**Motorized curved camera slider**

**Who needs it and why**
- Our customer is a video equipment dealer who supplies small studios and people who film products alone. They need a repeatable-looking sweep around a subject on a table, without a second person to push the camera.

**What it must do**
- Carry a camera along a track that spans 120°, with at least 85° of travel under power.
- Full powered pass: 15 s or less at top speed, 60 s or more at the slowest.
- Carry 10 kg, dipping no more than 3 mm.
- Drive that load with the track up to 2° out of level, and stay put when stopped.
- Also allow moves by hand, without tools.

**Safety**
- With 10 kg anywhere on the arc, stand a 5° tilt, also when the weight sits 25 mm forward of the mounting screw.
- The carriage can't lift or slip off sideways at any setting.
- One switch cuts all power to the drive.

**Size**
- Footprint within 1.05 × 0.5 m; camera seat no higher than 200 mm.
- Kit no heavier than 3.5 kg, without camera and head.
- Levels on surfaces uneven by 3 mm.

**Must fit**
- Camera heads with 1/4-20 or 3/8-16 sockets (ISO 1222).
- Tripod tops up to 45 mm with either thread, and up to 65 mm with 3/8-16, carrying a 1.5 kg camera outfit.
- Mains of 100–240 V; 12 V at the product, 15 W at most.

**Control**
- Wired, from 2.5 m away, held in one hand: no wider than 75 mm at the grip.
- Speed and direction adjustable.

**Environment**
- Indoors, on dusty studio floors and tables.

**Making it**
- 300 a year, by a small metalworking shop. It has simple jigs and hand-loaded moulds but no high-volume tooling. One fitter assembles each unit with hand tools and a bench press.

**Design reasoning**

**What the arc does to the loads**

The payload is 98 N, but its place matters more than its size. On a 120° arc, the camera at mid-track stands far outside a line between the two ends. At 410 mm radius that is 410 × (1 − cos 59°) = 199 mm. Two end supports would tip over, so there must be a third in the middle.

I choose the 410 mm radius from the footprint. With all legs spread the slider takes about 0.93 × 0.41 m. A 500 mm radius would need about 1.08 m and miss the limit.

**One flat plate as both rails**

Two bent tubes would need bending tools and a good match between two radii. One laser-cut aluminium plate gives both running edges from one cut. It is 6061-T6, 56 mm wide and 7.94 mm thick, with edges milled to R3. Eight windows save mass and let a driver reach the camera screw from below.

The span between supports is 403 mm. As a straight beam, the dip is 98 × 403³ / (48 × 69,000 × I). That gives 0.9 mm for the full section and 2.2 mm if the 22.7 mm of metal beside a window, at its widest, ran the whole way. The curve adds some twist. A 6 mm plate would dip 2.3 times as much, up to about 5 mm. Bending stress beside a window is about 9.9 N m / 218 mm³ = 45 MPa.

**Feet that catch an overhanging load**

Three milled crossbars each carry two legs, clamped by M6 star knobs. An 8 mm pad on each bar lifts the track. The axle screw heads hang 7 mm below it, so they pass over the bar with 1 mm to spare.

With upright legs, the line between the middle and end outer feet runs 3 mm inside the camera's path. Spreading only the middle outer leg by 17° would put the path 9 mm inside the feet, and a weight 25 mm forward would hang 25 − 9 = 16 mm outside them. So all legs spread by 25°. That puts the path 36 mm inside the feet, and lowers the slider by about 10 mm.

A spread foot may carry 65 N at 44 mm from its pivot, or 2.9 N m if the floor gives no grip. I estimate the clamped joint at 3 N m. Alone, that is a thin margin, though rubber feet on a dry floor take much of this load. So a 3 mm steel pin, pressed through the bar 6.5 mm from the pivot, runs through spacer and washer into the leg. The whole load would be 2.9 / 0.0065 = 446 N on the pin, only 63 MPa in shear. But spacer and washer hold the leg 10 mm off the bar, and over that length an unpropped pin would bend with 446 × 10 / 2.65 = 1,680 MPa, far too much. The spacer's hole props it only once it has bent by about 0.1 mm. So the pin sets the angle, and the knob must be tight to carry the load. The leg sits home at 25° and at no other angle, and the star knob keeps it on the pin. For packing, the leg comes off with its knob.

**A carriage that can't come off**

Four turned acetal wheels, each on two sealed 625 bearings, wrap the track's edges. Acetal runs dry and is soft enough to spare the anodised edge. The outer pair is fixed and sets the path. The inner pair sits on a block that slides on two 5 mm dowels, so it takes up tolerance and wear.

Clamping the block hard with a screw would let a user jam the wheels. Instead the knob is screwed home against the plate, and its stud pushes through a spring: 27.6 N/mm × 4.2 mm = 116 N, however hard it is tightened. The block can retreat only 1 mm, while the flanges reach 2.2 mm over the edge. The carriage stays captive even with the knob removed.

**Friction roller or teeth**

A rack or belt would need 800 mm of curved teeth, and something to disengage them for moves by hand. A rubber roller on the plain inner edge needs neither teeth nor limit switches, because it can slip at a stop. The loss is position: after a slip, nothing knows where the carriage is.

A 36 mm tyre at 30 rpm runs at 57 mm/s, so 98.6° takes 11.6 s. The bought 37 mm gear motor gives 0.5 N m at 0.36 A, or 0.5 / 0.018 = 28 N at the edge. The tyre presses with about 40 N. At a friction of 0.6 on a dusty edge, it pulls 24 N. A 2° slope with 11 kg takes 3.8 N at the camera's radius, or 4.0 N at the inner edge, which leaves 20 N for rolling drag and starting.

The gearbox shaft carries the roller directly. Press and pull combine to 49 N at 19 mm from the motor's face, giving 0.93 N m and 44 MPa in the 6 mm shaft. The gearbox bearings must be rated for this; the motor's data don't yet show it.

**Engaging the roller by hand**

The motor stands on a swinging arm. A lever rolls over a small ball bearing and goes 10° past centre, squeezing the tyre by 0.8 mm. A hook on the lever keeps the tyre from wedging itself in when driving one way. Opened, the lever lets a spring swing the tyre clear, so the carriage runs freely and the tyre takes no flat in storage. The lever's pin is an eccentric that moves the tyre about 0.9 mm either way, for setting and wear.

The roller sits 12.9° to one side of the carriage, so it would run off the track's right end first. A horn on the arm meets that stop while 6.5 mm of edge remains. This costs 5.8° of powered travel, which is still open to moves by hand.

**Threads above and below**

A captive 1/4-20 screw stands 4.5 mm out of the seat; a reducing bush adapts it to 3/8-16. For tripods, a seat plate of 65 × 70 mm, 10 mm thick, is screwed under the middle bar. Its 3/8-16 thread is in the centre, so a 65 mm top lies wholly on the plate. The 1/4-20 thread, 13 mm away, leaves room for a 45 mm top. The bar itself is only 14 mm wide, and a thread in the track 27.5° off the middle would give the camera a longer lever. So the plate is the only tripod mount.

**Controller and leads**

The case is folded 5052 sheet, 64 mm wide at the grip. It holds a speed dial, a fine knob, direction and mode buttons and a rocker switch that cuts the supply. A bought adapter keeps mains voltage outside our work. The bridge limits the motor to 0.36 A, so it can stand against a stop without harm.

On the controller's board, supply, motor and signals use three different plug families, so no 12 V lead in the case fits a signal header. A 3 m extension leads to the motor. A crimp ring inside the motor cover takes any pull on the lead.

**Made without production tooling**

At 300 a year, I mill the plates, bars, legs and bracket, and turn the round pieces. Flat sides and plain outlines let most milled pieces be profiled on a carrier, then faced. Only tyre and ball feet need moulds, both small enough to load by hand.

**Assembly and service**

Wheels, block and dowels go into the carriage plate, then the drive is bolted on as one unit. The carriage runs onto the track from one end before the stops are screwed in. The crossbars follow, with their lock pins already pressed in, then the tripod seat and the legs. The controller's back drops 45 mm on its wire loops, so plugs can be reached. Motor and tyre come off without dismantling the wheels.

**Check against the brief**

- Arc and powered sweep: met, a 120° track with 98.6° of powered travel. By hand the camera covers 104°; the carriage's own length and the stops take the rest.
- Fast pass: met, 11.6 s. Slow pass: to be tested; about 70 s is expected, but the motor has no speed feedback. If it can't keep to 60 s or more, it needs an encoder.
- 10 kg with 3 mm dip: to be tested; 0.9 to 2.2 mm before twist, which must be worked out first. Narrower windows would stiffen the track.
- Driving 10 kg at 2°: to be tested. I count on 5 kg until rolling drag is measured, so the 10 kg stays open. Drag above 20 N calls for a firmer squeeze and, above 24 N, a stronger motor.
- Staying put: to be tested. There is no brake; the gearbox must resist 4.0 N × 18 mm = 0.07 N m, or a brake has to be added.
- Moves by hand: met, with the lever open.
- 5° tilt: to be tested. Set 25 mm forward, the 10 kg stands 36 − 25 = 11 mm inside the feet. With 1 kg of carriage at 36 mm and 1.7 kg of track and legs at about 177 mm, the whole stands (10 × 11 + 1 × 36 + 1.7 × 177) / 12.7 = 35 mm inside. If the camera's weight sits 100 mm above the seat, that of the whole is about 230 mm up, and the slider tips at atan(35 / 230) = 8.7°.
- Captive carriage: met, 1 mm of retreat against 2.2 mm of grip.
- One switch: met; the rocker breaks the 12 V line between jack and board, ahead of the motor's bridge.
- Footprint and seat: met, 0.93 × 0.41 m and 159 mm.
- Mass: to be weighed; about 3.4 kg with the leads is too close to 3.5 kg to rest on estimated weights. If the kit is over, the carriage plate must be pocketed further.
- Levelling: met; a leaning foot must come out by 3 / cos 25° = 3.3 mm to make up 3 mm, which leaves almost 11 mm of thread.
- Camera threads and tripod tops: met; the tripod seat takes a 45 mm top on either thread and a 65 mm top on 3/8-16.
- Tripod load: to be tested. At the end of travel, a 1.5 kg camera with about 1 kg of carriage and drive gives 2.5 × 9.81 × 0.324 = 7.9 N m about the middle bar. On a bar only 14 mm wide that would pull a hand-turned tripod screw with 7.9 / 0.007 = 1,130 N. The seat's two M5 screws share that pull instead; tightened to 3 N m, each clamps with about 3 / (0.2 × 0.005) = 3,000 N. The worst case for the tripod is a 45 mm top on the 1/4-20 thread. The camera then hangs 334 mm to one side and 151 mm toward the arc's centre, and the 1.7 kg of track and legs hangs 93 mm the same way. That gives 24.5 × 0.334 = 8.2 N m across the bar and 24.5 × 0.151 + 16.7 × 0.093 = 5.3 N m along it, together 9.7 N m. The tripod's screw is pulled with 9.7 / 0.0225 = 430 N. Heavier cameras belong on the legs.
- Supply: met; the adapter takes 100–240 V, and motor and board draw 12 × (0.36 + 0.1) = 5.5 W of the 15 W allowed.
- Control: met, 3 m of extension and 66 mm over the grip's rivets, with speed and direction controls.
- Dust: to be tested. The wheel bearings are sealed, but the tyre's friction of 0.6 is assumed and must be measured on a dusty edge.
- 300 a year: not shown yet. Jigs and two small moulds suit the shop, but machining and fitting hours must be worked out.

**Open before release**

Three parts that carry load hold up release until they are proven:
- Leg locks: to be tilted by 5° with 10 kg set 25 mm forward; no pin may be left bent. The joint's 3 N m must be measured beforehand; without a clear margin over the load, the pins must be thicker and sit further out.
- Tripod seat: to be loaded with 1.5 kg at the end of travel.
- Gear motor: its maker must confirm 49 N at 19 mm from the face, or the roller needs a second bearing on its far side, with a longer shaft.

design.py (build123d, millimetres) builds the pieces and their assembly, and ends with product, the parts list, where each made piece names the folder of its shop programs. Its other words: bodies: what moves as one, the first standing still; joins: how the copies of a body hold; joints: a tree, each at 0 in the pose drawn; stops: copies that meet at the end of a range; couples: gears, screws, belts and cables; followers: pushed along until they touch; springs: their two ends; cables: drawn only; order: each copy with the way it comes from, and how far; show: about six seconds of the product at work; beside: lies by the product; carries: the load of its use; yearly: how many are made in a year; spec: the ratings, loads, sizes and flows of such a product; turn: leaves its place by turning; drives: what moves each axis; tools: tool points with their payload. Part 1 of 3:

FILE: design.py
"""Motorized 120 degree curved camera slider with its hand controller and adapter."""

from math import acos, asin, atan2, ceil, cos, degrees, hypot, radians, sin, sqrt, tan

from build123d import *


BREAK, SMALL_BREAK = 0.4, 0.3  # lead-in on bores, pockets and shaft ends
M3_HOLE, M3_SINK, M5_SINK = 3.4, 6.72, 11.2  # countersinks for ISO 10642
PRESS, BOND = 0.03, 0.03  # a pressed pin is so much over its reamed hole, a bonded one so much under
UNC_SMALL, UNC_LARGE = (6.35, 1.27), (9.525, 1.5875)  # 1/4-20 and 3/8-16 camera and tripod threads, ISO 1222

# Track; bearings count clockwise from the middle of the arc
TRACK_R, TRACK_W, TRACK_T, TRACK_TOP = 410, 56, 7.94, 140
EDGE_R = 3
END_BREAK, TRACK_BREAK = 0.5, 0.3  # radius round each end; chamfer on the windows and the mouths of the threads
WEB_PITCH = 27.5
WEBS = [k * WEB_PITCH for k in range(-2, 3)]
END_RUN = 35  # each end is cut parallel to the last web's centre line, this far beyond it
WINDOW_FROM, WINDOW_CORNER, WINDOW_NOSE = 26.5, 6, 9.5
WINDOW_SIDE = [(3.4, 16), (8.7, 14.7), (15, 0)]  # bearing from the web, half width
TRACK_Z = TRACK_TOP - TRACK_T
INNER_R, OUTER_R = TRACK_R - TRACK_W / 2, TRACK_R + TRACK_W / 2
EDGE_END = WEBS[-1] + degrees(asin(END_RUN / INNER_R))

# End stops
STOP_X, STOP_D, STOP_H = 27.5, 15, 23
POST_HEAD, POST_HEAD_H, POST_EDGE = 13.5, 5, 1.5
POST_D, POST_THREAD, POST_NECK, POST_RELIEF = 9, 7.9, 4.7, 1.6
STOP_BEARING = WEBS[-1] + degrees(asin(STOP_X / TRACK_R))

# Foot sets
BAR_T, BAR_FLAT, BAR_END_R = 14, 39, 10.5
PAD_HALF, PAD_H = 23, 8  # lifts the track so that the wheels pass over the bar
BAR_BELLY, BELLY_R = (40, -24), 15  # flat for the tripod seat
BELLY_CORE = 7.9  # a hole through the bar clears the stop post's tip
# The tripod seat lies under the middle bar, with a 3/8-16 thread in its centre and a 1/4-20 thread beside it. The bars are all alike.
SEAT_W, SEAT_L, SEAT_T, SEAT_CORNER = 65, 70, 10, 8
SEAT_SMALL, SEAT_SCREW_X, SEAT_THREAD, SEAT_DRILL = (8, -10), 27, 11, 14
BAR_SCREW_X, BAR_SCREW_SEAT = 16.5, 13
PIVOT_X, PIVOT_DROP = 68, 27
SPACER_D, SPACER_L, PIVOT_HOLE = 19, 9.2, 6.2
LOCK_D, LOCK_L, LOCK_R, LOCK_HOLE = 3, 30, 6.5, 3.1  # a pin pressed through the bar beside each pivot lets the leg sit home at one angle only
WASHER_T = 0.8
LEG_T, LEG_HUB, LEG_L, LEG_ROOT, LEG_TIP = 9.5, 23, 78, 14, 11
LEG_THREAD, LEG_DRILL = 18, 22
NUT_D, NUT_H, NUT_EDGE = 21, 5, 0.6
BALL_D, BALL_NECK, BALL_TOP = 22, 12, 13
FOOT_BOLT, FOOT_IN = 40, 3  # a foot screws 3 mm further in once its nut is backed off
STAR_D, STAR_H, STAR_HUB, STAR_HUB_H, STAR_STUD = 32, 9, 16, 13.5, 32
FOOT_SETS = [(WEBS[0], -1, END_RUN - BAR_T), (WEBS[2], -1, -BAR_T / 2), (WEBS[4], 1, END_RUN - BAR_T)]  # web, side of the legs, the bar's back face
LEG_SPREAD = 25  # carries the bow of the arc, also with 10 kg that stands 25 mm forward
LEG_LEAN = [-LEG_SPREAD, LEG_SPREAD] * len(FOOT_SETS)  # inner then outer leg of each set; away from the arc's centre is positive
PIVOT_Z = TRACK_Z - PIVOT_DROP

# Carriage; its origin is under the camera screw, y points away from the arc's centre
CARRIAGE_AT = -2
PLATE_W, PLATE_FRONT, PLATE_T, PLATE_CORNER = 80, -72, 15, 12
PLATE_BACK = 62
WHEEL_D, WHEEL_W, WHEEL_GRIP = 26, 12, 2.2  # the flanges reach WHEEL_GRIP over the edge
FLANK_R = 3.4  # the groove's flanks wrap the track's edge radii, so 100 N on a flank presses the acetal with only 80 MPa
BEARING_D, BEARING_W, BEARING_BORE = 16, 5, 5  # 625-2RS
WHEEL_SEAT, WHEEL_RIB = 15.92, 13.5
SHIM_D, SHIM_BORE, SHIM_T = 8, 5.1, WHEEL_W - 2 * BEARING_W
INNER_AXLE_X, OUTER_AXLE_X = 27.5, 30
AXLE_OFF = WHEEL_D / 2 - WHEEL_GRIP
INNER_AXLE_Y = sqrt((INNER_R - AXLE_OFF) ** 2 - INNER_AXLE_X**2) - TRACK_R
OUTER_AXLE_Y = sqrt((OUTER_R + AXLE_OFF) ** 2 - OUTER_AXLE_X**2) - TRACK_R
FLANK_SHIFT = (FLANK_R - EDGE_R) / sqrt(2)  # a flank touches its edge radius at 45 deg
FLANK_AT = (AXLE_OFF + EDGE_R + FLANK_SHIFT, TRACK_T / 2 - EDGE_R - FLANK_SHIFT)  # radius and height of a flank's centre
PLATE_Z = TRACK_Z + TRACK_T / 2 + WHEEL_W / 2 + SHIM_T
# The block retreats by less than the flanges grip, so the carriage leaves the track only at an end, with the stop post taken out.
BLOCK_L, BLOCK_FRONT, BLOCK_BACK, BLOCK_H, BLOCK_CORNER, BLOCK_TRAVEL = 66, -13, 7, 11.35, 5.2, 1  # front and back from the axles
POCKET_L, POCKET_DEPTH, POCKET_CORNER = BLOCK_L + 2, 11.5, 5
POCKET_FRONT, POCKET_BACK = INNER_AXLE_Y + BLOCK_FRONT - BLOCK_TRAVEL, INNER_AXLE_Y + BLOCK_BACK + 1
GUIDE_X, GUIDE_Z, GUIDE_D, GUIDE_L, GUIDE_HOLE = 20.5, 6, 5, 40, 5.1
GUIDE_DEPTH = 45  # the pins are pushed to the floor of their holes and lie sunk under the bracket's seat
# The knob is screwed home until its nut locks on the plate; its stud then presses the wheels on the track through the spring, with 120 N and no more.
BLOCK_SPRING = dict(wire=1.4, outer=8.4, active_coils=4, free_length=15.7, fitted_length=11.5)
THRUST_D, THRUST_T, SPIGOT_D, SPIGOT_L, STUD_ENTRY = 8.4, 3, 5.3, 3, 3  # the thrust pad between stud and spring
BLOCK_SEAT, BLOCK_SEAT_DEPTH = 8.6, STUD_ENTRY + THRUST_T + BLOCK_SPRING["fitted_length"]
KNOB_D, KNOB_H, KNOB_NECK, KNOB_L, KNOB_EDGE = 26, 12, 12, 41, 0.8
KNOB_FLARE, FLARE_OUT = 10, 4  # over this length the neck widens by so much a side
KNOB_WASHER_T, JAM_NUT_H = 1.6, 5.2
KNOB_STUD = 40
STUD_TIP = INNER_AXLE_Y + BLOCK_FRONT + STUD_ENTRY
KNOB_STUD_IN = KNOB_STUD - (STUD_TIP - PLATE_FRONT) - KNOB_WASHER_T - JAM_NUT_H
# A driver reaches the 1/4-20 camera screw through the track's windows. A tapped lip keeps it captive, and left idle its head stays inside the plate.
SCREW_HEAD, SCREW_HEAD_H, SCREW_PROUD, SCREW_NECK, SCREW_NECK_L, SLOT_W, SLOT_DEPTH = 12, 4, 4.5, 4.6, 5.5, 1.6, 1.5
SCREW_SEAT, SCREW_LIP, SCREW_ROOM = 8, 2.5, 6.8
SCREW_L = PLATE_T - SCREW_SEAT + SCREW_PROUD
THREAD_BUSH_L = 8  # a standard reducing bush fits the screw to a head with a 3/8-16 socket
LEVEL_AT, LEVEL_D, LEVEL_H = (-16, 54), 12, 6

# Motor bracket and arm; their origin is on the arm's pivot
ARM_PIVOT = (39.5, -85)
BRACKET_H, CHEEK_T = 24, 4
BRACKET_FACE = PLATE_FRONT - ARM_PIVOT[1]
BRACKET_FOOT, BRACKET_LIP = 1, 4  # the lip hooks under the plate
BRACKET_BOLT_X, BRACKET_BOLT_Z = 13.5, PLATE_T / 2
BRACKET_OUTLINE = [(-33, BRACKET_FOOT, 1), (-16, BRACKET_FOOT, 4.3), (-16, -13.5, 1), (26.5, -13.5, 1), (24, 9.5, 6),
                   (-15, 9.5, 4.3), (-15, BRACKET_FACE + BRACKET_LIP, 1), (-33, BRACKET_FACE + BRACKET_LIP, 1)]
ARM_T, FORK_PLAY = 6, 0.1
FORK_FROM, FORK_FLOOR, FORK_CORNER = -14.8, -7.5, 2.8
RECESS_FROM, RECESS_FLOOR, RECESS_H, RECESS_CORNER, LEDGE_T = 4.5, -12, 8.5, 4, 6
FORK_TOP = BRACKET_H - CHEEK_T
FORK_BOTTOM = FORK_TOP - ARM_T - FORK_PLAY
BUSH_D, BUSH_BORE, ARM_BORE = 7.95, 5.1, 8
PIVOT_SCREW_HOLE, BOLT_HOLE, LEVER_SCREW_HOLE = 5.2, 5.3, 4.1
TAIL_END, ARM_TAIL = -10.3, -7  # the tail swings clear of the fork's corner radii
ARM_SPRING_X, ARM_SEAT, ARM_SEAT_DEPTH, FORK_SEAT_DEPTH = -7, 4.3, 1.2, 4.5
ARM_SPRING = dict(wire=0.6, outer=4, active_coils=6, free_length=9.6, fitted_length=ARM_TAIL + ARM_SEAT_DEPTH - FORK_FLOOR + FORK_SEAT_DEPTH)
BRACKET_Z = PLATE_T - BRACKET_H
ARM_Z = BRACKET_Z + FORK_BOTTOM + FORK_PLAY / 2

# Drive: 30 rpm on a 36 mm tyre gives 57 mm/s along the inner edge
MOTOR_BEARING = 12.9
TYRE_D, TYRE_W, SQUEEZE = 36, 8, 0.8  # rubber of 70 Shore A, squeezed by a fifth, presses with about 40 N
MOTOR_R = INNER_R - TYRE_D / 2 + SQUEEZE
MOTOR_AT = (MOTOR_R * sin(radians(MOTOR_BEARING)) - ARM_PIVOT[0], MOTOR_R * cos(radians(MOTOR_BEARING)) - TRACK_R - ARM_PIVOT[1])
GEARBOX_D, GEARBOX_L, CAN_D, CAN_L, MOTOR_PILOT, MOTOR_PCD = 37, 26.5, 33, 23, 12, 31  # 37 mm gear motor face
SHAFT_D, SHAFT_L, SHAFT_FLAT = 6, 21, 2.5
TERMINAL_OFF, TERMINAL_SIZE, TERMINAL_Z = 3, (22, 10, 1.6), 51.5  # the motor's terminal board, with a JST XH socket
MOTOR_RPM, MOTOR_NM, MOTOR_AMPS = 30, 0.5, 0.36
RIM_D, RIM_W, HUB_D, HUB_H, HUB_BORE = 28, 10, 16, 17, 6.03
COVER_D, COVER_H, COVER_EDGE = 43, 72, 3
COVER_BORE, COVER_LEAD_IN, COVER_TOP, COVER_SCREW_Z, COVER_SCREWS = 37.2, 0.6, 3, 12, (40, 160)
LEAD_D, LEAD_Z, LEAD_ANGLE, GROMMET_D = 4.2, 55, -80, 6.5
CRIMP_D, CRIMP_BORE, CRIMP_L = 7.5, 5.6, 4  # a ring crimps the grommet's tail on the lead's jacket, and takes the lead's pull inside the cover
ARM_OUTLINE = [(18, 22, 15), (TAIL_END, 3.5, 3), (TAIL_END, ARM_TAIL, 1), (1, ARM_TAIL, 7), (27, -1, 20), (52, 6, 20)]  # from the motor's seat round the tail and back
# Going right, a horn on the arm meets the stop while the tyre still has EDGE_LEFT ahead of it. With the lever open the horn passes, and the plate runs on to the stop by hand.
EDGE_LEFT, HORN_OVER, HORN_R = 6.5, 3.5, 1.5
RIGHT_END = EDGE_END - degrees(EDGE_LEFT / INNER_R) - MOTOR_BEARING

# Engaging lever: its nose rolls over a ball bearing on the anvil pin, and just past centre the bearing comes to rest in the lever's hook.
# The nose keeps the tyre from backing off and the hook keeps it from wedging in; open, the blade lies on the bracket.
LEVER_SCREW_AT, LEVER_T, LEVER_HUB, LEVER_BORE, LEVER_SWING, PAST_CENTRE = (30, 4), 7.5, 10.5, 7, 93.6, 10
ANVIL_WAY, ANVIL_OFF = 225, 13.3
ANVIL_D, ANVIL_BORE, ANVIL_W, ANVIL_Z = 9, 4, 4, 7.5  # bearing 684-ZZ
# The anvil pin is pressed into the bracket up to its head. Its journal slides through the bearing and is bonded there, so the press puts no force on the bearing.
ANVIL_HOLE, ANVIL_HEAD, ANVIL_HEAD_H, ANVIL_TOP, ANVIL_NECK, ANVIL_RELIEF = 5.5, 7.5, 1, 12, 3.6, 0.6
NOSE_THROW, LEVER_BACK = 3.8, 8.5
HOOK_PLAY, HOOK_T, HOOK_LIP, HOOK_RAKE = 0.16, 3, 1.5, 4  # the rake makes a pull on the hook draw the lever shut
LEVER_OUTLINE = [(4.6, -4.1, 4.2), (20, 1.3, 25), (35, -2, 14), (49, -24, 1.2), (39.5, LEVER_BACK, 5), (15, LEVER_BACK, 10)]
# The lever's pin is an eccentric, drawn at mid setting: turned by its slot and clamped by its screw, it moves the tyre 0.9 mm either way, to set the squeeze and take up wear.
PIN_D, PIN_L, PIN_HEAD, PIN_HEAD_H, PIN_SLOT, PIN_THROW = 6.95, LEVER_T + 0.2, 8.5, 2.5, 1, 0.5
PIN_WAY, NOSE_WAY = ANVIL_WAY + 90, ANVIL_WAY + PAST_CENTRE
NOSE_R = sqrt(ANVIL_OFF**2 + NOSE_THROW**2 - 2 * ANVIL_OFF * NOSE_THROW * cos(radians(PAST_CENTRE))) - ANVIL_D / 2
HOOK_R = (ANVIL_D + HOOK_PLAY) / 2

# Controller; its origin is in the middle of its back
CONTROLLER_AT, CONTROLLER_TURN = (-28.5, 65.5), 2.3
CASE_L, HEAD_W, GRIP_W, CASE_H = 139, 75, 64, 38
SHEET, BEND_R, FOOT_H = 1.21, 1.21, 3
BEND = SHEET + BEND_R
GRIP_END, HEAD_START, STEP_ANGLE = 5.5, 9.5, 60
RELIEF = 1.4  # lets the grip's walls fold without tearing
STRIP_FROM, STRIP_TO, STRIP_H, STRIP_STEP, STRIP_HOLE = -6.5, 21.5, 32.6, 6.3, 2.3
RIVET_Y, RIVET_Z, RIVET_HOLE = (-2, 17), (11, 27), 2.1
LID_GAP, LID_FLANGE, LID_SCREW_X, LID_SCREW_Z, CLINCH_HOLE = 0.25, 12.5, 22, 8, 4.2  # the flange stays 1 mm under the corners of the socket's nut
DIAL_AT, DIAL_D, DIAL_H = (-10, 37), 36, 15
DIAL_FLUTES, FLUTE_D, FLUTE_DEPTH, FLUTE_L = 18, 3.969, 0.8, 11.5
TICKS, TICK_FROM, TICK_STEP, TICK_R = 31, 300, -8, (20, 22, 23.5)  # every fifth tick is long
TICK_W, TICK_DEPTH = 0.15, 0.3
POINTER_W, POINTER_DEPTH = 1.6, 0.4
FINE_AT, FINE_D, FINE_H, RING_D, RING_T = (36.5, 19), 20, 13, 29, 4
LAMP_AT, LAMP_HOLE, LAMP_POCKET = (46.5, 23.5), 3.1, (3.2, 3.1)
POT_D, POT_H, POT_BUSH, POT_BUSH_L, POT_SHAFT, POT_L, POT_HOLE = 12.5, 7, 7, 8, 6, 17, 7.2
KNOB_RECESS, KNOB_BORE = 13, 6.1
ROCKER_AT, ROCKER_BEZEL, ROCKER_HOLE = (23, 36.5), (9.5, 23), (7, 19.5)
BUTTONS, BUTTON_HOLE = [(0, -10), (-16.5, -36.5), (16.5, -36.5)], 12.2
SOCKET_X, JACK_X, SOCKET_Z, SOCKET_HOLE, JACK_HOLE = -17, 17, 24.5, 16.2, 8.2  # GX16 socket and 5.5 x 2.1 jack
BOARD_W, BOARD_FROM, BOARD_TO, BOARD_CORNER, BOARD_T, BOARD_Z = 56, -35, 53, 2, 1.6, 6
BOARD_SCREWS = [(x, y) for x in (-23, 23) for y in (-30, 24)]
LUG_PITCH, PLUG_H, WIRE_D = 2.5, 9.8, 1.2  # JST XH
VH_PITCH, VH_PLUG_H, VH_L, VH_BACK, VH_FRONT, VH_BASE_H, VH_POST = 3.96, 16.5, 7.86, -4.8, 2, 3.2, 1.14  # JST VH
VH_HOLE, VH_WALL, VH_CATCH_Z, VH_BARB = 1.7, 3.2, 7.4, 0.5  # its holes in the board, and its lock
PH_PITCH, PH_PLUG_H = 2, 8  # JST PH
# Supply and motor each have a series of their own, so that no lead which carries 12 V fits the header of a button, a potentiometer or the lamp.
CONNECTORS = {"Supply": (2, VH_PITCH, VH_PLUG_H), "Bridge": (2, PH_PITCH, PH_PLUG_H), "Two pole": (2, LUG_PITCH, PLUG_H), "Three pole": (3, LUG_PITCH, PLUG_H)}  # poles, pitch, height
HEADERS = {"supply": (13, 37.5, 90, "Supply"), "motor": (-15, 46.5, 0, "Bridge"), "lamp": (-23.5, 46.5, 90, "Two pole"), "mode": (0, 4, 0, "Two pole"),
           "left": (-16, -21.5, 0, "Two pole"), "right": (16, -21.5, 0, "Two pole"), "speed": (-10, 22, 0, "Three pole"), "fine": (-19, 36, 90, "Three pole")}  # x, y, turn, kind

# On the floor
ADAPTER_AT, ADAPTER_TURN, ADAPTER_SIZE, ADAPTER_RELIEF = (107, 58), 0.7, (70, 144, 34), 22
MAINS_AT, MAINS_TURN, MAINS_H = (216, 155), 14, 14
INLINE_AT, INLINE_TURN = (20, 188), -10.5
GX_RING, GX_L, SLEEVE_L, DC_PLUG_L = 19, 34, 12, 36
HANK_AT, HANK_TURN, HANK_L, HANK_ROWS = (-61, 217), -7, (-62, 76), 5

# The user's tilt head and camera
HEAD_SIZE, HEAD_LEAF = (90, 94, 35), 11
HEAD_SOCKET, HEAD_GRAMS = 10, 550
CAMERA_AT = (-5.5, 5)


def polar(r, angle, about=(0, 0)):
    return about[0] + r * cos(radians(angle)), about[1] + r * sin(radians(angle))


def on_arc(r, bearing):
    return polar(r, 90 - bearing)


def tangent(point, centre, r, side):
    """Where a line from the point touches a circle; side 1 is counter-clockwise from the point, as the centre sees it."""
    dx, dy = point[0] - centre[0], point[1] - centre[1]
    return polar(r, degrees(atan2(dy, dx) + side * acos(r / hypot(dx, dy))), centre)


def both_sides(half):
    return half + [(-c[0], *c[1:]) for c in half[::-1]]


def facing(origin, way, x_dir=None):
    """A place whose z axis points that way."""
    return Plane(origin=origin, x_dir=x_dir or ((0, 1, 0) if abs(Vector(way).X) > 0.9 else (1, 0, 0)), z_dir=way).location


def outline(corners, plane=Plane.XY):
    """A sketch through (x, y) or (x, y, radius) corners."""
    area = sum(a[0] * b[1] - b[0] * a[1] for a, b in zip(corners, [*corners[1:], corners[0]]))
    with BuildSketch() as sketch:
        Polygon(*[c[:2] for c in corners][::1 if area > 0 else -1], align=None)
        for x, y, radius in (c for c in corners if len(c) > 2 and c[2]):
            fillet(sketch.vertices().sort_by_distance((x, y, 0))[0], radius)
    return plane * sketch.sketch


def section(corners):
    """Half of a round piece, as (radius, z) corners."""
    return outline(corners, Plane.XZ)


def rod(d, z0, z1, mode=Mode.ADD):
    with Locations((0, 0, (z0 + z1) / 2)):
        Cylinder(d / 2, abs(z1 - z0), mode=mode)


def slab(size_x, size_y, z0, z1, at=(0, 0), mode=Mode.ADD):
    with Locations((*at, (z0 + z1) / 2)):
        Box(size_x, size_y, abs(z1 - z0), mode=mode)


def hexagon(across, z):
    return outline([polar(across / sqrt(3), 60 * k) for k in range(6)], Plane.XY.offset(z))


def bore(d, depth=None, lead_in=BREAK):
    """A hole with a chamfered mouth, down from each of the current locations."""
    CounterSinkHole(d / 2, d / 2 + lead_in, depth, 90)


def rims(builder, z):
    return builder.edges().filter_by(lambda e: abs(e.bounding_box().min.Z - z) < 1e-4 and e.bounding_box().size.Z < 1e-4)


def tube(d, inside, length, edge=0):
    with BuildPart() as piece:
        rod(d, 0, length)
        Hole(inside / 2)
        if edge:
            chamfer(rims(piece, 0) + rims(piece, length), edge)
    return piece.part


# ---------------------------------------------------------------- track and feet

def bar_radius(back):
    """Where the track's centre line crosses the middle of a crossbar."""
    return sqrt(TRACK_R**2 - (back + BAR_T / 2) ** 2)


def in_web(web, x, y):
    return tuple(Vector(x, y).rotate(Axis.Z, -web))[:2]


def on_centre_line(web, x):
    return in_web(web, x, sqrt(TRACK_R**2 - x**2))


BAR_HOLES = [in_web(web, side * (back + BAR_T / 2), bar_radius(back) + way * BAR_SCREW_X) for web, side, back in FOOT_SETS for way in (-1, 1)]
STOPS = [on_centre_line(WEBS[0], -STOP_X), on_centre_line(WEBS[-1], STOP_X)]
TRACK_THREADS = [(5, 0.8, BAR_HOLES), (6, 1, STOPS)]  # diameter, pitch, places


def window_sketch():
    with BuildSketch() as window:
        with BuildLine():
            sides = [ThreePointArc(*[on_arc(TRACK_R + way * half, bearing) for bearing, half in WINDOW_SIDE]) for way in (-1, 1)]
            Line(sides[0] @ 0, sides[1] @ 0)
        make_face()
        split(bisect_by=Plane.YZ.offset(WINDOW_FROM))
        fillet(window.vertices().sort_by(Axis.X)[-1], WINDOW_NOSE)
        fillet(window.vertices().sort_by(Axis.X)[:2], WINDOW_CORNER)
    right = window.sketch.faces()[0]
    right = right if right.normal_at().Z > 0 else -right
    left = right.rotate(Axis.Y, 180)
    return Sketch([right.rotate(Axis.Z, -web) for web in WEBS[:-1]] + [(-left).rotate(Axis.Z, -web) for web in WEBS[1:]])


def track_sketch():
    with BuildSketch() as arc:
        Circle(OUTER_R)
        Circle(INNER_R, mode=Mode.SUBTRACT)
        for web, side in ((WEBS[0], -1), (WEBS[-1], 1)):
            split(bisect_by=Plane(origin=in_web(web, side * END_RUN, 0), z_dir=in_web(web, -side, 0)))
    return arc.sketch


def make_track():
    with BuildPart() as track:
        extrude(track_sketch(), TRACK_T)
        fillet(track.edges().filter_by(GeomType.CIRCLE), EDGE_R)
        ends = track.faces().filter_by(GeomType.PLANE).filter_by(Axis.Z, reverse=True)
        fillet(ends.edges(), END_BREAK)
        extrude(window_sketch(), TRACK_T, dir=(0, 0, 1), mode=Mode.SUBTRACT)
        chamfer([edge for face in track.faces().filter_by(Axis.Z) for window in face.inner_wires() for edge in window.edges()], TRACK_BREAK)
        for d, pitch, places in TRACK_THREADS:
            with Locations(*[(*at, TRACK_T) for at in places]):
                bore(d, TRACK_T + 1, TRACK_BREAK)
    return track.part


def make_stop_post():
    with BuildPart() as post:
        neck = POST_NECK / 2
        revolve(section([(0, -POST_THREAD), (neck, -POST_THREAD), (3, 3 - neck - POST_THREAD), (3, -POST_RELIEF), (neck, -POST_RELIEF), (neck, 0), (POST_D / 2 - BREAK, 0), (POST_D / 2, BREAK),
                         (POST_D / 2, STOP_H), (POST_HEAD / 2, STOP_H), (POST_HEAD / 2, STOP_H + POST_HEAD_H, POST_EDGE), (0, STOP_H + POST_HEAD_H)]), Axis.Z)
    return post.part


def make_stop_sleeve():
    return tube(STOP_D, POST_D, STOP_H)


def bar_sketch():
    shoulder, end = (BAR_FLAT, -PAD_H), ((PIVOT_X, -PIVOT_DROP), BAR_END_R)
    body = outline(both_sides([(PAD_HALF, 0), (PAD_HALF, -PAD_H, 5), shoulder, tangent(shoulder, *end, -1), tangent(BAR_BELLY, *end, 1), (*BAR_BELLY, BELLY_R)]))
    with BuildSketch() as bar:
        add(body)
        with Locations((-PIVOT_X, -PIVOT_DROP), (PIVOT_X, -PIVOT_DROP)):
            Circle(BAR_END_R)
    return bar.sketch


def make_crossbar():
    with BuildPart() as bar:
        extrude(bar_sketch(), BAR_T)
        with Locations((-PIVOT_X, -PIVOT_DROP, BAR_T), (PIVOT_X, -PIVOT_DROP, BAR_T)):
            Hole(6 / 2)
        with Locations(*[facing((x, BAR_BELLY[1], BAR_T / 2), (0, -1, 0)) for x in (-BAR_SCREW_X, BAR_SCREW_X)]):
            CounterBoreHole(5.5 / 2, 9.5 / 2, -BAR_BELLY[1] - BAR_SCREW_SEAT)
        with Locations(facing((0, BAR_BELLY[1], BAR_T / 2), (0, -1, 0))):
            Hole(BELLY_CORE / 2)
        with Locations(*[facing((x, BAR_BELLY[1], BAR_T / 2), (0, -1, 0)) for x in (-SEAT_SCREW_X, SEAT_SCREW_X)]):
            Hole(5 / 2, SEAT_THREAD)
            Hole(4.2 / 2, SEAT_DRILL)
        with Locations(*[(*polar(LOCK_R, 90 + side * LEG_SPREAD, (side * PIVOT_X, -PIVOT_DROP)), BAR_T) for side in (-1, 1)]):
            Hole((LOCK_D - PRESS) / 2)
    return bar.part


def make_tripod_seat():
    with BuildPart() as seat:
        extrude(rounded_box(-SEAT_L / 2, SEAT_L / 2, -SEAT_W / 2, SEAT_W / 2, SEAT_CORNER), SEAT_T)
        chamfer(rims(seat, 0) + rims(seat, SEAT_T), BREAK)
        with Locations((0, 0, SEAT_T)):
            bore(UNC_LARGE[0], lead_in=SMALL_BREAK)
        with Locations((*SEAT_SMALL, SEAT_T)):
            bore(UNC_SMALL[0], lead_in=SMALL_BREAK)
        with Locations((-SEAT_SCREW_X, 0, SEAT_T), (SEAT_SCREW_X, 0, SEAT_T)):
            CounterSinkHole(BOLT_HOLE / 2, M5_SINK / 2, None, 90)
    return seat.part


def lock_drilled(piece):
    """Adds the hole for the lock pin to a ring on the leg's pivot."""
    with BuildPart() as drilled:
        add(piece)
        with Locations((0, LOCK_R, 0)):
            Hole(LOCK_HOLE / 2)
    return drilled.part


def make_leg_spacer():
    return lock_drilled(tube(SPACER_D, PIVOT_HOLE, SPACER_L, BREAK))


def make_friction_washer():
    return lock_drilled(tube(SPACER_D, PIVOT_HOLE, WASHER_T))


def leg_sketch():
    shank = outline([(-LEG_ROOT / 2, 0), (-LEG_TIP / 2, -LEG_L), (LEG_TIP / 2, -LEG_L), (LEG_ROOT / 2, 0)])
    with BuildSketch() as leg:
        add(shank)
        Circle(LEG_HUB / 2)
        fillet(leg.vertices().filter_by_position(Axis.Y, -LEG_HUB, -1), 8)
    return leg.sketch


def make_leg():
    with BuildPart() as leg:
        extrude(leg_sketch(), LEG_T)
        with Locations((0, 0, LEG_T)):
            bore(PIVOT_HOLE)
        with Locations(facing((0, LOCK_R, 0), (0, 0, -1))):
            bore(LOCK_HOLE, lead_in=SMALL_BREAK)
        with Locations(facing((0, -LEG_L, LEG_T / 2), (0, -1, 0))):
            Hole(6 / 2, LEG_THREAD)
            Hole(5 / 2, LEG_DRILL)
    return leg.part


def make_foot_nut():
    with BuildPart() as nut:
        rod(NUT_D, 0, NUT_H)
        chamfer(rims(nut, 0) + rims(nut, NUT_H), NUT_EDGE)
        Hole(6 / 2)
    return nut.part


def solid_ball():
    with BuildPart() as ball:
        Sphere(BALL_D / 2)
        rod(BALL_NECK, 0, BALL_TOP)
    return ball.part


def make_ball_foot():
    ball, bolt = solid_ball(), Rot(180, 0, 0) * make_foot_bolt()
    with BuildPart() as foot:
        add(ball)
        add(bolt, mode=Mode.SUBTRACT)
    return foot.part


def make_star_knob():
    with BuildPart() as knob:
        with BuildSketch(Plane.XY.offset(STAR_HUB_H)) as star:
            Circle(STAR_D / 2)
            with PolarLocations(STAR_D / 2 + 0.8, 7):
                Circle(4, mode=Mode.SUBTRACT)
            fillet(star.vertices(), 2)
        extrude(amount=STAR_H)
        chamfer(rims(knob, STAR_HUB_H + STAR_H), 0.8)
        rod(STAR_HUB, 0, STAR_HUB_H)
        revolve(section([(0, STAR_HUB_H), (11, STAR_HUB_H), (11, STAR_HUB_H + STAR_H), (6, STAR_HUB_H + STAR_H + 1.5, 15), (0, STAR_HUB_H + STAR_H + 1.5)]), Axis.Z)
        revolve(shank(6, STAR_STUD), Axis.Z)
    return knob.part


# ---------------------------------------------------------------- carriage

INNER_AXLES = [(x, INNER_AXLE_Y) for x in (-INNER_AXLE_X, INNER_AXLE_X)]
OUTER_AXLES = [(x, OUTER_AXLE_Y) for x in (-OUTER_AXLE_X, OUTER_AXLE_X)]


def rounded_box(x0, x1, y0, y1, radius, plane=Plane.XY):
    return outline([(x0, y0, radius), (x1, y0, radius), (x1, y1, radius), (x0, y1, radius)], plane)


def plate_sketch():
    return rounded_box(-PLATE_W / 2, PLATE_W / 2, PLATE_FRONT, PLATE_BACK, PLATE_CORNER)


def pocket_sketch():
    return rounded_box(-POCKET_L / 2, POCKET_L / 2, POCKET_FRONT, POCKET_BACK, POCKET_CORNER)


def make_carriage_plate():
    with BuildPart() as plate:
        extrude(plate_sketch(), PLATE_T)
        extrude(pocket_sketch(), POCKET_DEPTH, mode=Mode.SUBTRACT)
        chamfer(rims(plate, 0) + rims(plate, PLATE_T), BREAK)
        with Locations(*OUTER_AXLES):
            Hole(5 / 2)
        with Locations(facing((0, 0, 0), (0, 0, -1))):
            CounterBoreHole(UNC_SMALL[0] / 2, SCREW_HEAD / 2 + 0.5, SCREW_SEAT)
        rod(SCREW_ROOM, SCREW_SEAT + SCREW_LIP, PLATE_T, Mode.SUBTRACT)
        with Locations((*LEVEL_AT, PLATE_T)):
            Hole(LEVEL_D / 2 + 0.1, LEVEL_H)
        front = lambda x, z: facing((x, PLATE_FRONT, z), (0, -1, 0))
        with Locations(front(-GUIDE_X, GUIDE_Z), front(GUIDE_X, GUIDE_Z)):
            bore(GUIDE_D + BOND, GUIDE_DEPTH)
            Hole(GUIDE_D / 2 - 0.1, GUIDE_DEPTH + 0.6)
        with Locations(front(0, GUIDE_Z)):
            Hole(6 / 2, POCKET_FRONT - PLATE_FRONT + 1)
        with Locations(front(BRACKET_BOLT_X, BRACKET_BOLT_Z)):
            Hole(5 / 2, POCKET_FRONT - PLATE_FRONT + 1)
    return plate.part


def block_sketch():
    return rounded_box(-BLOCK_L / 2, BLOCK_L / 2, BLOCK_FRONT, BLOCK_BACK, BLOCK_CORNER)


def make_slide_block():
    with BuildPart() as block:
        extrude(block_sketch(), BLOCK_H)
        chamfer(rims(block, 0) + rims(block, BLOCK_H), BREAK)
        with Locations((-INNER_AXLE_X, 0), (INNER_AXLE_X, 0)):
            Hole(5 / 2)
        with Locations(*[facing((x, BLOCK_FRONT, GUIDE_Z), (0, -1, 0)) for x in (-GUIDE_X, GUIDE_X)]):
            bore(GUIDE_HOLE)
        with Locations(facing((0, BLOCK_FRONT, GUIDE_Z), (0, -1, 0))):
            bore(BLOCK_SEAT, BLOCK_SEAT_DEPTH, SMALL_BREAK)
    return block.part


def make_block_spring():
    return tube(BLOCK_SPRING["outer"], BLOCK_SPRING["outer"] - 2 * BLOCK_SPRING["wire"], BLOCK_SPRING["fitted_length"])


def make_thrust_pad():
    tip = THRUST_T + SPIGOT_L
    with BuildPart() as pad:
        revolve(section([(0, 0), (THRUST_D / 2, 0), (THRUST_D / 2, THRUST_T - SMALL_BREAK), (THRUST_D / 2 - SMALL_BREAK, THRUST_T), (SPIGOT_D / 2, THRUST_T),
                         (SPIGOT_D / 2, tip - BREAK), (SPIGOT_D / 2 - BREAK, tip), (0, tip)]), Axis.Z)
    return pad.part


def make_wheel():
    half = [(WHEEL_D / 2, WHEEL_W / 2 - BREAK), (WHEEL_D / 2 - BREAK, WHEEL_W / 2), (WHEEL_SEAT / 2 + BREAK, WHEEL_W / 2), (WHEEL_SEAT / 2, WHEEL_W / 2 - BREAK),
            (WHEEL_SEAT / 2, SHIM_T / 2), (WHEEL_RIB / 2, SHIM_T / 2)]
    with BuildPart() as wheel:
        revolve(section(half + [(r, -z) for r, z in half[::-1]]), Axis.Z)
        with BuildSketch(Plane.XZ):
            with Locations((FLANK_AT[0], 0)):
                SlotCenterToCenter(2 * FLANK_AT[1], 2 * FLANK_R, 90)
        revolve(axis=Axis.Z, mode=Mode.SUBTRACT)
    return wheel.part


def make_wheel_spacer():
    return tube(SHIM_D, SHIM_BORE, SHIM_T)


FLARE_R = (KNOB_FLARE**2 + FLARE_OUT**2) / FLARE_OUT / 2


def make_clamp_knob():
    under = KNOB_L - KNOB_H
    with BuildPart() as knob:
        with BuildSketch(Plane.XZ):
            with BuildLine():
                Polyline((KNOB_NECK / 2, under - KNOB_FLARE), (KNOB_NECK / 2, BREAK), (KNOB_NECK / 2 - BREAK, 0), (0, 0), (0, KNOB_L), (KNOB_D / 2 - KNOB_EDGE, KNOB_L),
                         (KNOB_D / 2, KNOB_L - KNOB_EDGE), (KNOB_D / 2, under + KNOB_EDGE), (KNOB_D / 2 - KNOB_EDGE, under), (KNOB_NECK / 2 + FLARE_OUT, under))
                RadiusArc((KNOB_NECK / 2, under - KNOB_FLARE), (KNOB_NECK / 2 + FLARE_OUT, under), FLARE_R)
            make_face()
        revolve(axis=Axis.Z)
        Hole(6 / 2, KNOB_STUD_IN + 2)
        Hole(5 / 2, KNOB_STUD_IN + 6)
    return knob.part


SCREW_TIP = (UNC_SMALL[0] - SCREW_NECK) / 2


def make_small_camera_screw():
    thread, neck, head = UNC_SMALL[0] / 2, SCREW_NECK / 2, SCREW_HEAD / 2
    with BuildPart() as screw:
        revolve(section([(0, -SCREW_L), (neck, -SCREW_L), (thread, SCREW_TIP - SCREW_L), (thread, -SCREW_NECK_L), (neck, -SCREW_NECK_L), (neck, 0), (head, 0),
                         (head, SCREW_HEAD_H), (0, SCREW_HEAD_H)]), Axis.Z)
        slab(SCREW_HEAD + 2, SLOT_W, SCREW_HEAD_H - SLOT_DEPTH, SCREW_HEAD_H, mode=Mode.SUBTRACT)
    return screw.part


def make_thread_bush():
    with BuildPart() as bush:
        add(tube(UNC_LARGE[0], UNC_SMALL[0], THREAD_BUSH_L, SMALL_BREAK))
        slab(UNC_LARGE[0] + 2, 1.2, 0, 1, mode=Mode.SUBTRACT)
    return bush.part


def make_bubble_level():
    with BuildPart() as level:
        rod(LEVEL_D, 0, LEVEL_H - 0.2)
        chamfer(rims(level, 0), BREAK)
    return level.part


# ---------------------------------------------------------------- drive

MOTOR_SCREWS = [polar(MOTOR_PCD / 2, 90 + 120 * k, MOTOR_AT) for k in range(3)]
BRACKET_BOLT = (BRACKET_BOLT_X - ARM_PIVOT[0], BRACKET_BOLT_Z - BRACKET_Z)


LEVER_AT = polar(PIN_THROW, PIN_WAY, LEVER_SCREW_AT)
ANVIL_AT = polar(ANVIL_OFF, ANVIL_WAY, LEVER_AT)


def slot_sketch(start, low, high, radius, floor):
    """A slot in the bracket that is open to the left, seen from the track."""
    return outline([(start, high, radius), (start, low, radius), (34, low), (34, high)], Plane.XZ.offset(-floor))


def make_bracket():
    with BuildPart() as bracket:
        extrude(outline(BRACKET_OUTLINE), BRACKET_H)
        slab(80, 10, -BRACKET_Z, BRACKET_H, (0, BRACKET_FACE + 5), Mode.SUBTRACT)
        extrude(slot_sketch(FORK_FROM, FORK_BOTTOM, FORK_TOP, FORK_CORNER, FORK_FLOOR), 30, dir=(0, 1, 0), mode=Mode.SUBTRACT)
        extrude(slot_sketch(RECESS_FROM, LEDGE_T, LEDGE_T + RECESS_H, RECESS_CORNER, RECESS_FLOOR), 30, dir=(0, 1, 0), mode=Mode.SUBTRACT)
        with Locations((0, 0, BRACKET_H)):
            CounterSinkHole(PIVOT_SCREW_HOLE / 2, M5_SINK / 2, CHEEK_T + 1, 90)
            Hole(5 / 2)
        with Locations(facing((*ANVIL_AT, 0), (0, 0, -1))):
            bore(ANVIL_HOLE, LEDGE_T + 0.1)
        with Locations(facing((BRACKET_BOLT[0], BRACKET_FOOT, BRACKET_BOLT[1]), (0, -1, 0))):
            CounterSinkHole(BOLT_HOLE / 2, M5_SINK / 2, BRACKET_FACE, 90)
        with Locations(facing((ARM_SPRING_X, FORK_FLOOR, (FORK_TOP + FORK_BOTTOM) / 2), (0, 1, 0))):
            Hole(ARM_SEAT / 2, FORK_SEAT_DEPTH)
    return bracket.part


def make_anvil_pin():
    body, journal, neck = (ANVIL_HOLE + PRESS) / 2, (ANVIL_BORE - BOND) / 2, ANVIL_NECK / 2
    with BuildPart() as pin:
        revolve(section([(0, -ANVIL_HEAD_H), (ANVIL_HEAD / 2, -ANVIL_HEAD_H), (ANVIL_HEAD / 2, 0), (body, 0), (body, ANVIL_Z - SMALL_BREAK), (body - SMALL_BREAK, ANVIL_Z),
                         (neck, ANVIL_Z), (neck, ANVIL_Z + ANVIL_RELIEF), (journal, ANVIL_Z + ANVIL_RELIEF), (journal, ANVIL_TOP - BREAK), (journal - BREAK, ANVIL_TOP), (0, ANVIL_TOP)]), Axis.Z)
    return pin.part


def horn_tip():
    """The horn's flank runs from the motor's seat to just past where it touches the right stop's sleeve."""
    sleeve = Vector(on_arc(TRACK_R, STOP_BEARING - RIGHT_END)) - Vector(ARM_PIVOT) - Vector(0, TRACK_R)
    span = sleeve - Vector(MOTOR_AT)
    normal = degrees(atan2(span.Y, span.X) - acos((COVER_D + STOP_D) / 2 / span.length))
    return polar(HORN_OVER, normal + 90, polar(-STOP_D / 2, normal, tuple(sleeve)))


def arm_sketch():
    tip, seat = horn_tip(), lambda corner, side: tangent(corner, MOTOR_AT, COVER_D / 2, side)
    body = outline([*ARM_OUTLINE, seat(ARM_OUTLINE[-1], 1), seat(tip, -1), (*tip, HORN_R), seat(tip, 1), seat(ARM_OUTLINE[0], -1)])
    with BuildSketch() as arm:
        add(body)
        with Locations(MOTOR_AT):
            Circle(COVER_D / 2)
    return arm.sketch


def make_motor_arm():
    with BuildPart() as arm:
        extrude(arm_sketch(), ARM_T)
        under = lambda at: facing((*at, 0), (0, 0, -1))
        with Locations(under((0, 0))):
            bore(ARM_BORE)
        with Locations((*MOTOR_AT, ARM_T)):
            bore(MOTOR_PILOT + 0.1)
        with Locations(*map(under, MOTOR_SCREWS)):
            CounterSinkHole(M3_HOLE / 2, M3_SINK / 2, None, 90)
        with Locations(LEVER_SCREW_AT):
            Hole(LEVER_SCREW_HOLE / 2)
        with Locations(facing((ARM_SPRING_X, ARM_TAIL, ARM_T / 2), (0, -1, 0))):
            Hole(ARM_SEAT / 2, ARM_SEAT_DEPTH)
    return arm.part


def make_arm_bush():
    return tube(BUSH_D, BUSH_BORE, ARM_T + FORK_PLAY, SMALL_BREAK)


def make_arm_spring():
    return tube(ARM_SPRING["outer"], ARM_SPRING["outer"] - 2 * ARM_SPRING["wire"], ARM_SPRING["fitted_length"])


NOSE_AT = polar(NOSE_THROW, NOSE_WAY)
PRESS_WAY = ANVIL_WAY - degrees(asin(NOSE_THROW * sin(radians(PAST_CENTRE)) / (NOSE_R + ANVIL_D / 2)))  # from the nose's centre to the anvil's
HOOK_AT = polar(NOSE_R + HOOK_R, PRESS_WAY, NOSE_AT)


def on_hook(out, ahead):
    """From the middle of the hook: outward from the lever's pin, and toward the hook's mouth."""
    return polar(ahead, ANVIL_WAY + HOOK_RAKE + 90, polar(out, ANVIL_WAY + HOOK_RAKE, HOOK_AT))


def lever_sketch():
    back = HOOK_R + HOOK_T
    heel = on_hook(back, -back)
    body = outline([tangent(heel, (0, 0), LEVER_HUB / 2, -1), (*heel, 5), (*on_hook(back, -0.5), 2), (*on_hook(HOOK_R + HOOK_T / 2, HOOK_LIP), 0.5), (*on_hook(HOOK_R, HOOK_LIP), 0.5),
                    on_hook(HOOK_R, 0), HOOK_AT, NOSE_AT, tangent(LEVER_OUTLINE[0], NOSE_AT, NOSE_R, -1), *LEVER_OUTLINE, tangent(LEVER_OUTLINE[-1], (0, 0), LEVER_HUB / 2, 1)])
    with BuildSketch() as lever:
        add(body)
        Circle(LEVER_HUB / 2)
        with Locations(HOOK_AT):
            Circle(HOOK_R, mode=Mode.SUBTRACT)
        with Locations(NOSE_AT):
            Circle(NOSE_R)
    return lever.sketch


def make_lever():
    with BuildPart() as lever:
        extrude(lever_sketch(), LEVER_T)
        with Locations(facing((0, 0, 0), (0, 0, -1))):
            bore(LEVER_BORE, lead_in=SMALL_BREAK)
    return lever.part


def make_lever_pin():
    with BuildPart() as pin:
        revolve(section([(0, -PIN_L), (PIN_D / 2 - SMALL_BREAK, -PIN_L), (PIN_D / 2, SMALL_BREAK - PIN_L), (PIN_D / 2, 0), (PIN_HEAD / 2, 0),
                         (PIN_HEAD / 2, PIN_HEAD_H), (0, PIN_HEAD_H)]), Axis.Z)
        with Locations((-PIN_THROW, 0)):
            Hole(4 / 2)
        slab(PIN_HEAD + 2, SLOT_W, PIN_HEAD_H - PIN_SLOT, PIN_HEAD_H, mode=Mode.SUBTRACT)
    return pin.part


HUB_SCREW_Z = (RIM_W + HUB_H) / 2


def make_roller_hub():
    with BuildPart() as hub:
        rod(RIM_D, 0, RIM_W)
        rod(HUB_D, RIM_W, HUB_H)
        with Locations((0, 0, HUB_H)):
            bore(HUB_BORE)
        with Locations(facing((HUB_D / 2, 0, HUB_SCREW_Z), (1, 0, 0))):
            Hole(4 / 2, HUB_D / 2)
    return hub.part


def make_tyre():
    with BuildPart() as tyre:
        revolve(section([(RIM_D / 2, -TYRE_W / 2), (TYRE_D / 2, -TYRE_W / 2, 1), (TYRE_D / 2, TYRE_W / 2, 1), (RIM_D / 2, TYRE_W / 2)]), Axis.Z)
    return tyre.part


def radial(r, angle, z):
    return facing((*polar(r, angle), z), (*polar(1, angle), 0), (0, 0, 1))


def make_motor_cover():
    with BuildPart() as cover:
        revolve(section([(COVER_BORE / 2 + COVER_LEAD_IN, 0), (COVER_D / 2, 0), (COVER_D / 2, COVER_H, COVER_EDGE), (0, COVER_H), (0, COVER_H - COVER_TOP),
                         (COVER_BORE / 2, COVER_H - COVER_TOP), (COVER_BORE / 2, COVER_LEAD_IN)]), Axis.Z)
        with Locations(radial(COVER_D / 2, LEAD_ANGLE, LEAD_Z)):
            Hole(GROMMET_D / 2, 5)
        with Locations(*[radial(COVER_D / 2, angle, COVER_SCREW_Z) for angle in COVER_SCREWS]):
            Hole(3 / 2, 5)
    return cover.part


MOTOR_L = GEARBOX_L + CAN_L
MOTOR_HOLES = [polar(MOTOR_PCD / 2, 30 + 60 * k) for k in range(6)]
TERMINAL = Rot(0, 0, LEAD_ANGLE + 90) * Pos(0, TERMINAL_OFF, TERMINAL_Z + TERMINAL_SIZE[2])


def make_gear_motor():
    socket = TERMINAL * make_two_pole_header()
    with BuildPart() as motor:
        rod(MOTOR_PILOT, -5, 0)
        rod(GEARBOX_D, 0, GEARBOX_L)
        rod(CAN_D, GEARBOX_L, MOTOR_L)
        chamfer(rims(motor, -5) + rims(motor, MOTOR_L), 0.6)
        rod(8, MOTOR_L, TERMINAL_Z)
        with Locations(TERMINAL):
            slab(*TERMINAL_SIZE[:2], -TERMINAL_SIZE[2], 0)
        add(socket)
        rod(SHAFT_D + 0.06, -5, 10, Mode.SUBTRACT)
        with Locations(*MOTOR_HOLES):
            Hole(3 / 2, 6)
    return motor.part


def make_motor_shaft():
    with BuildPart() as shaft:
        rod(SHAFT_D, -SHAFT_L, 10)
        chamfer(rims(shaft, -SHAFT_L), BREAK)
        slab(2, SHAFT_D, -SHAFT_L, -6, (SHAFT_FLAT + 1, 0), Mode.SUBTRACT)
    return shaft.part


GROMMET_WALL = (COVER_D - COVER_BORE) / 2 + 0.4
GROMMET_IN = GROMMET_WALL + 1.2
JACKET_IN = GROMMET_IN + CRIMP_L + 1


def make_grommet():
    with BuildPart() as grommet:
        revolve(section([(LEAD_D / 2, 1.2), (4, 1.2, 0.6), (4, 0), (GROMMET_D / 2, 0), (GROMMET_D / 2, -GROMMET_WALL), (3.9, -GROMMET_WALL), (CRIMP_BORE / 2, -GROMMET_IN),
                         (CRIMP_BORE / 2, -JACKET_IN), (LEAD_D / 2, -JACKET_IN)]), Axis.Z)
    return grommet.part


def make_crimp_ring():
    return tube(CRIMP_D, CRIMP_BORE, CRIMP_L)


# ---------------------------------------------------------------- controller

FACE_Y, HEAD_X, GRIP_X = CASE_L / 2 - BEND, HEAD_W / 2 - BEND, GRIP_W / 2 - BEND  # where the bends leave the face
FACE_HALF = [(GRIP_X, -FACE_Y), (GRIP_X, GRIP_END), (GRIP_X - 0.8, GRIP_END), (GRIP_X - 0.8, GRIP_END + RELIEF), (GRIP_X + 1, GRIP_END + RELIEF), (HEAD_X, HEAD_START), (HEAD_X, FACE_Y)]
FACE_HOLES = [(*DIAL_AT, POT_HOLE), *[(*at, BUTTON_HOLE) for at in BUTTONS]]
CORNER_LAP = BEND_R - 0.25  # the end walls stop just short of the side walls, which cover the corners
TICK_LINES = [[polar(r, TICK_FROM + TICK_STEP * k, DIAL_AT) for r in (TICK_R[0], TICK_R[1 + (k % 5 == 0)])] for k in range(TICKS)]
TOP_HOLES = [(SOCKET_X, SOCKET_Z, SOCKET_HOLE), (JACK_X, SOCKET_Z, JACK_HOLE)]
LID_HOLES = [(x, LID_SCREW_Z, M3_HOLE) for x in (-LID_SCREW_X, LID_SCREW_X)]
LEFT_HOLES = [(*FINE_AT, POT_HOLE), (*LAMP_AT, LAMP_HOLE)]
RIVET_HOLES = [(y, z, RIVET_HOLE) for y in RIVET_Y for z in RIVET_Z]


def flange(start, out, up, length, laps, height):
    """Adds a square bend that leaves the flat at start (on its outer face) toward out, and its wall, which laps past both ends."""
    plane = Plane(origin=start, x_dir=out, z_dir=Vector(out).cross(Vector(up)))
    with BuildSketch(plane) as bend:
        with Locations((0, BEND)):
            Circle(BEND)
            Circle(BEND_R, mode=Mode.SUBTRACT)
        Rectangle(BEND, BEND, align=Align.MIN, mode=Mode.INTERSECT)
    extrude(bend.sketch, length, dir=plane.z_dir)
    extrude(outline([(BEND_R, BEND), (BEND, BEND), (BEND, height), (BEND_R, height)], plane.offset(-laps[0])), length + sum(laps), dir=plane.z_dir)

def make_case():
    down = (0, 0, -1)
    with BuildPart() as case:
        extrude(outline(both_sides(FACE_HALF), Plane.XY.offset(CASE_H)), -SHEET)
        flange((HEAD_X, FACE_Y, CASE_H), (0, 1, 0), down, 2 * HEAD_X, (CORNER_LAP, CORNER_LAP), CASE_H)
        flange((-GRIP_X, -FACE_Y, CASE_H), (0, -1, 0), down, 2 * GRIP_X, (CORNER_LAP, CORNER_LAP), CASE_H)
        flange((HEAD_X, HEAD_START, CASE_H), (1, 0, 0), down, FACE_Y - HEAD_START, (0, BEND), CASE_H)
        flange((-HEAD_X, FACE_Y, CASE_H), (-1, 0, 0), down, FACE_Y - HEAD_START, (BEND, 0), CASE_H)
        flange((GRIP_X, -FACE_Y, CASE_H), (1, 0, 0), down, FACE_Y + GRIP_END, (BEND, 0), CASE_H)
        flange((-GRIP_X, GRIP_END, CASE_H), (-1, 0, 0), down, FACE_Y + GRIP_END, (0, BEND), CASE_H)
        holes = [(facing((x, y, CASE_H), (0, 0, 1)), d) for x, y, d in FACE_HOLES]
        holes += [(facing((x, CASE_L / 2, z), (0, 1, 0)), d) for x, z, d in TOP_HOLES + LID_HOLES]
        holes += [(facing((x, -CASE_L / 2, z), (0, 1, 0)), d) for x, z, d in LID_HOLES]
        holes += [(facing((-HEAD_W / 2, y, z), (1, 0, 0)), d) for y, z, d in LEFT_HOLES]
        holes += [(facing((side * (HEAD_W if y > GRIP_END else GRIP_W) / 2, y, z), (1, 0, 0)), d) for y, z, d in RIVET_HOLES for side in (-1, 1)]
        for place, d in holes:
            with Locations(place):
                Hole(d / 2, 2 * SHEET)
        slab(*ROCKER_HOLE, CASE_H - 2, CASE_H, ROCKER_AT, Mode.SUBTRACT)
        with BuildSketch(Plane.XY.offset(CASE_H)):
            for k, (a, b) in enumerate(TICK_LINES):
                with Locations((Vector(a) + Vector(b)) / 2):
                    Rectangle((Vector(a) - Vector(b)).length, TICK_W, TICK_FROM + TICK_STEP * k)
        extrude(amount=-TICK_DEPTH, mode=Mode.SUBTRACT)
    return case.part


STEP = (HEAD_W - GRIP_W) / 2
STEP_RUN = STEP / tan(radians(STEP_ANGLE))


def make_step_strip():
    """Closes the step between grip and head; z = 0 is halfway between its rivets, so one shape serves both sides."""
    slip = SHEET * tan(radians(STEP_ANGLE / 2))
    with BuildPart() as strip:
        extrude(outline([(0, STRIP_FROM), (0, STRIP_STEP, BEND_R), (STEP, STRIP_STEP + STEP_RUN, BEND), (STEP, STRIP_TO), (STEP - SHEET, STRIP_TO),
                         (STEP - SHEET, STRIP_STEP + STEP_RUN + slip, BEND_R), (-SHEET, STRIP_STEP + slip, BEND), (-SHEET, STRIP_FROM)]), STRIP_H / 2, both=True)
        with Locations(*[facing((STEP * (y > GRIP_END), y, z - sum(RIVET_Z) / 2), (1, 0, 0)) for y, z, d in RIVET_HOLES]):
            Hole(STRIP_HOLE / 2, 2 * SHEET)
    return strip.part


LID_Y, LID_HEAD, LID_GRIP = FACE_Y - SHEET - LID_GAP, HEAD_W / 2 - SHEET - LID_GAP, GRIP_W / 2 - SHEET - LID_GAP
LID_HALF = [(LID_GRIP, -LID_Y), (LID_GRIP, STRIP_STEP), (LID_HEAD, STRIP_STEP + STEP_RUN), (LID_HEAD, LID_Y)]


def make_back_plate():
    with BuildPart() as lid:
        extrude(outline(both_sides(LID_HALF)), SHEET)
        flange((-LID_HEAD, LID_Y, 0), (0, 1, 0), (0, 0, 1), 2 * LID_HEAD, (0, 0), LID_FLANGE)
        flange((LID_GRIP, -LID_Y, 0), (0, -1, 0), (0, 0, 1), 2 * LID_GRIP, (0, 0), LID_FLANGE)
        with Locations(*BOARD_SCREWS, *[facing((x, end * (LID_Y + BEND), z), (0, 1, 0)) for x, z, d in LID_HOLES for end in (-1, 1)]):
            Hole(CLINCH_HOLE / 2, 2 * SHEET)
    return lid.part


def board_sketch():
    return rounded_box(-BOARD_W / 2, BOARD_W / 2, BOARD_FROM, BOARD_TO, BOARD_CORNER)


def make_board():
    with BuildPart() as board:
        extrude(board_sketch(), BOARD_T)
        with Locations(*BOARD_SCREWS):
            Hole(3.2 / 2)
        x, y, turn, kind = HEADERS["supply"]
        with Locations(*[polar(pin, turn, (x, y)) for pin in pins(kind)]):
            Hole(VH_HOLE / 2)
    return board.part


# Each knob: diameter, height, depth of the recess over the nut, of the shaft's hole, height of the set screw and length of the pointer
DIAL = dict(d=DIAL_D, h=DIAL_H + 1.5, recess=6.5, hole=15, screw=10.5, pointer=9, flutes=DIAL_FLUTES)
FINE = dict(d=FINE_D, h=FINE_H, recess=2.5, hole=11, screw=6.5, pointer=4.5, flutes=0)
KNOB_LIFT = 1


def flute_places(d, flutes):
    return [polar((d + FLUTE_D) / 2 - FLUTE_DEPTH, 360 * (k + 0.5) / flutes) for k in range(flutes)]


def pot_knob(d, h, recess, hole, screw, pointer, flutes):
    with BuildPart() as knob:
        rod(d, 0, h)
        chamfer(rims(knob, h), KNOB_EDGE)
        if flutes:
            with Locations(*flute_places(d, flutes)):
                rod(FLUTE_D, h - FLUTE_L, h, Mode.SUBTRACT)
        Hole(KNOB_RECESS / 2, recess)
        Hole(KNOB_BORE / 2, hole)
        with Locations(facing((-d / 2, 0, screw), (-1, 0, 0))):
            Hole(3 / 2, d / 2)
        with BuildSketch(Plane.XY.offset(h)):
            with Locations((d / 2, 0)):
                SlotOverall(2 * pointer, POINTER_W)
        extrude(amount=-POINTER_DEPTH, mode=Mode.SUBTRACT)
    return knob.part


def make_speed_dial():
    return pot_knob(**DIAL)


def make_fine_knob():
    return pot_knob(**FINE)


LAMP_OFF = (LAMP_AT[0] - FINE_AT[0], FINE_AT[1] - LAMP_AT[1])


def make_light_ring():
    with BuildPart() as ring:
        rod(RING_D, 0, RING_T)
        Hole(POT_HOLE / 2)
        with Locations(LAMP_OFF):
            Hole(LAMP_POCKET[0] / 2, LAMP_POCKET[1])
    return ring.part


def lugs(count, pitch=LUG_PITCH):
    return [(k - (count - 1) / 2) * pitch for k in range(count)]


def pins(kind):
    return lugs(*CONNECTORS[kind][:2])


POT_LUG_Y, POT_LUG_Z = -4, -POT_H - 4


def make_potentiometer():
    with BuildPart() as pot:
        rod(POT_D, -POT_H, 0)
        rod(POT_BUSH, 0, POT_BUSH_L)
        rod(POT_SHAFT + 0.06, -3, POT_BUSH_L, Mode.SUBTRACT)
        for x in lugs(3):
            slab(1.2, 0.5, POT_LUG_Z, -POT_H, (x, POT_LUG_Y))
    return pot.part
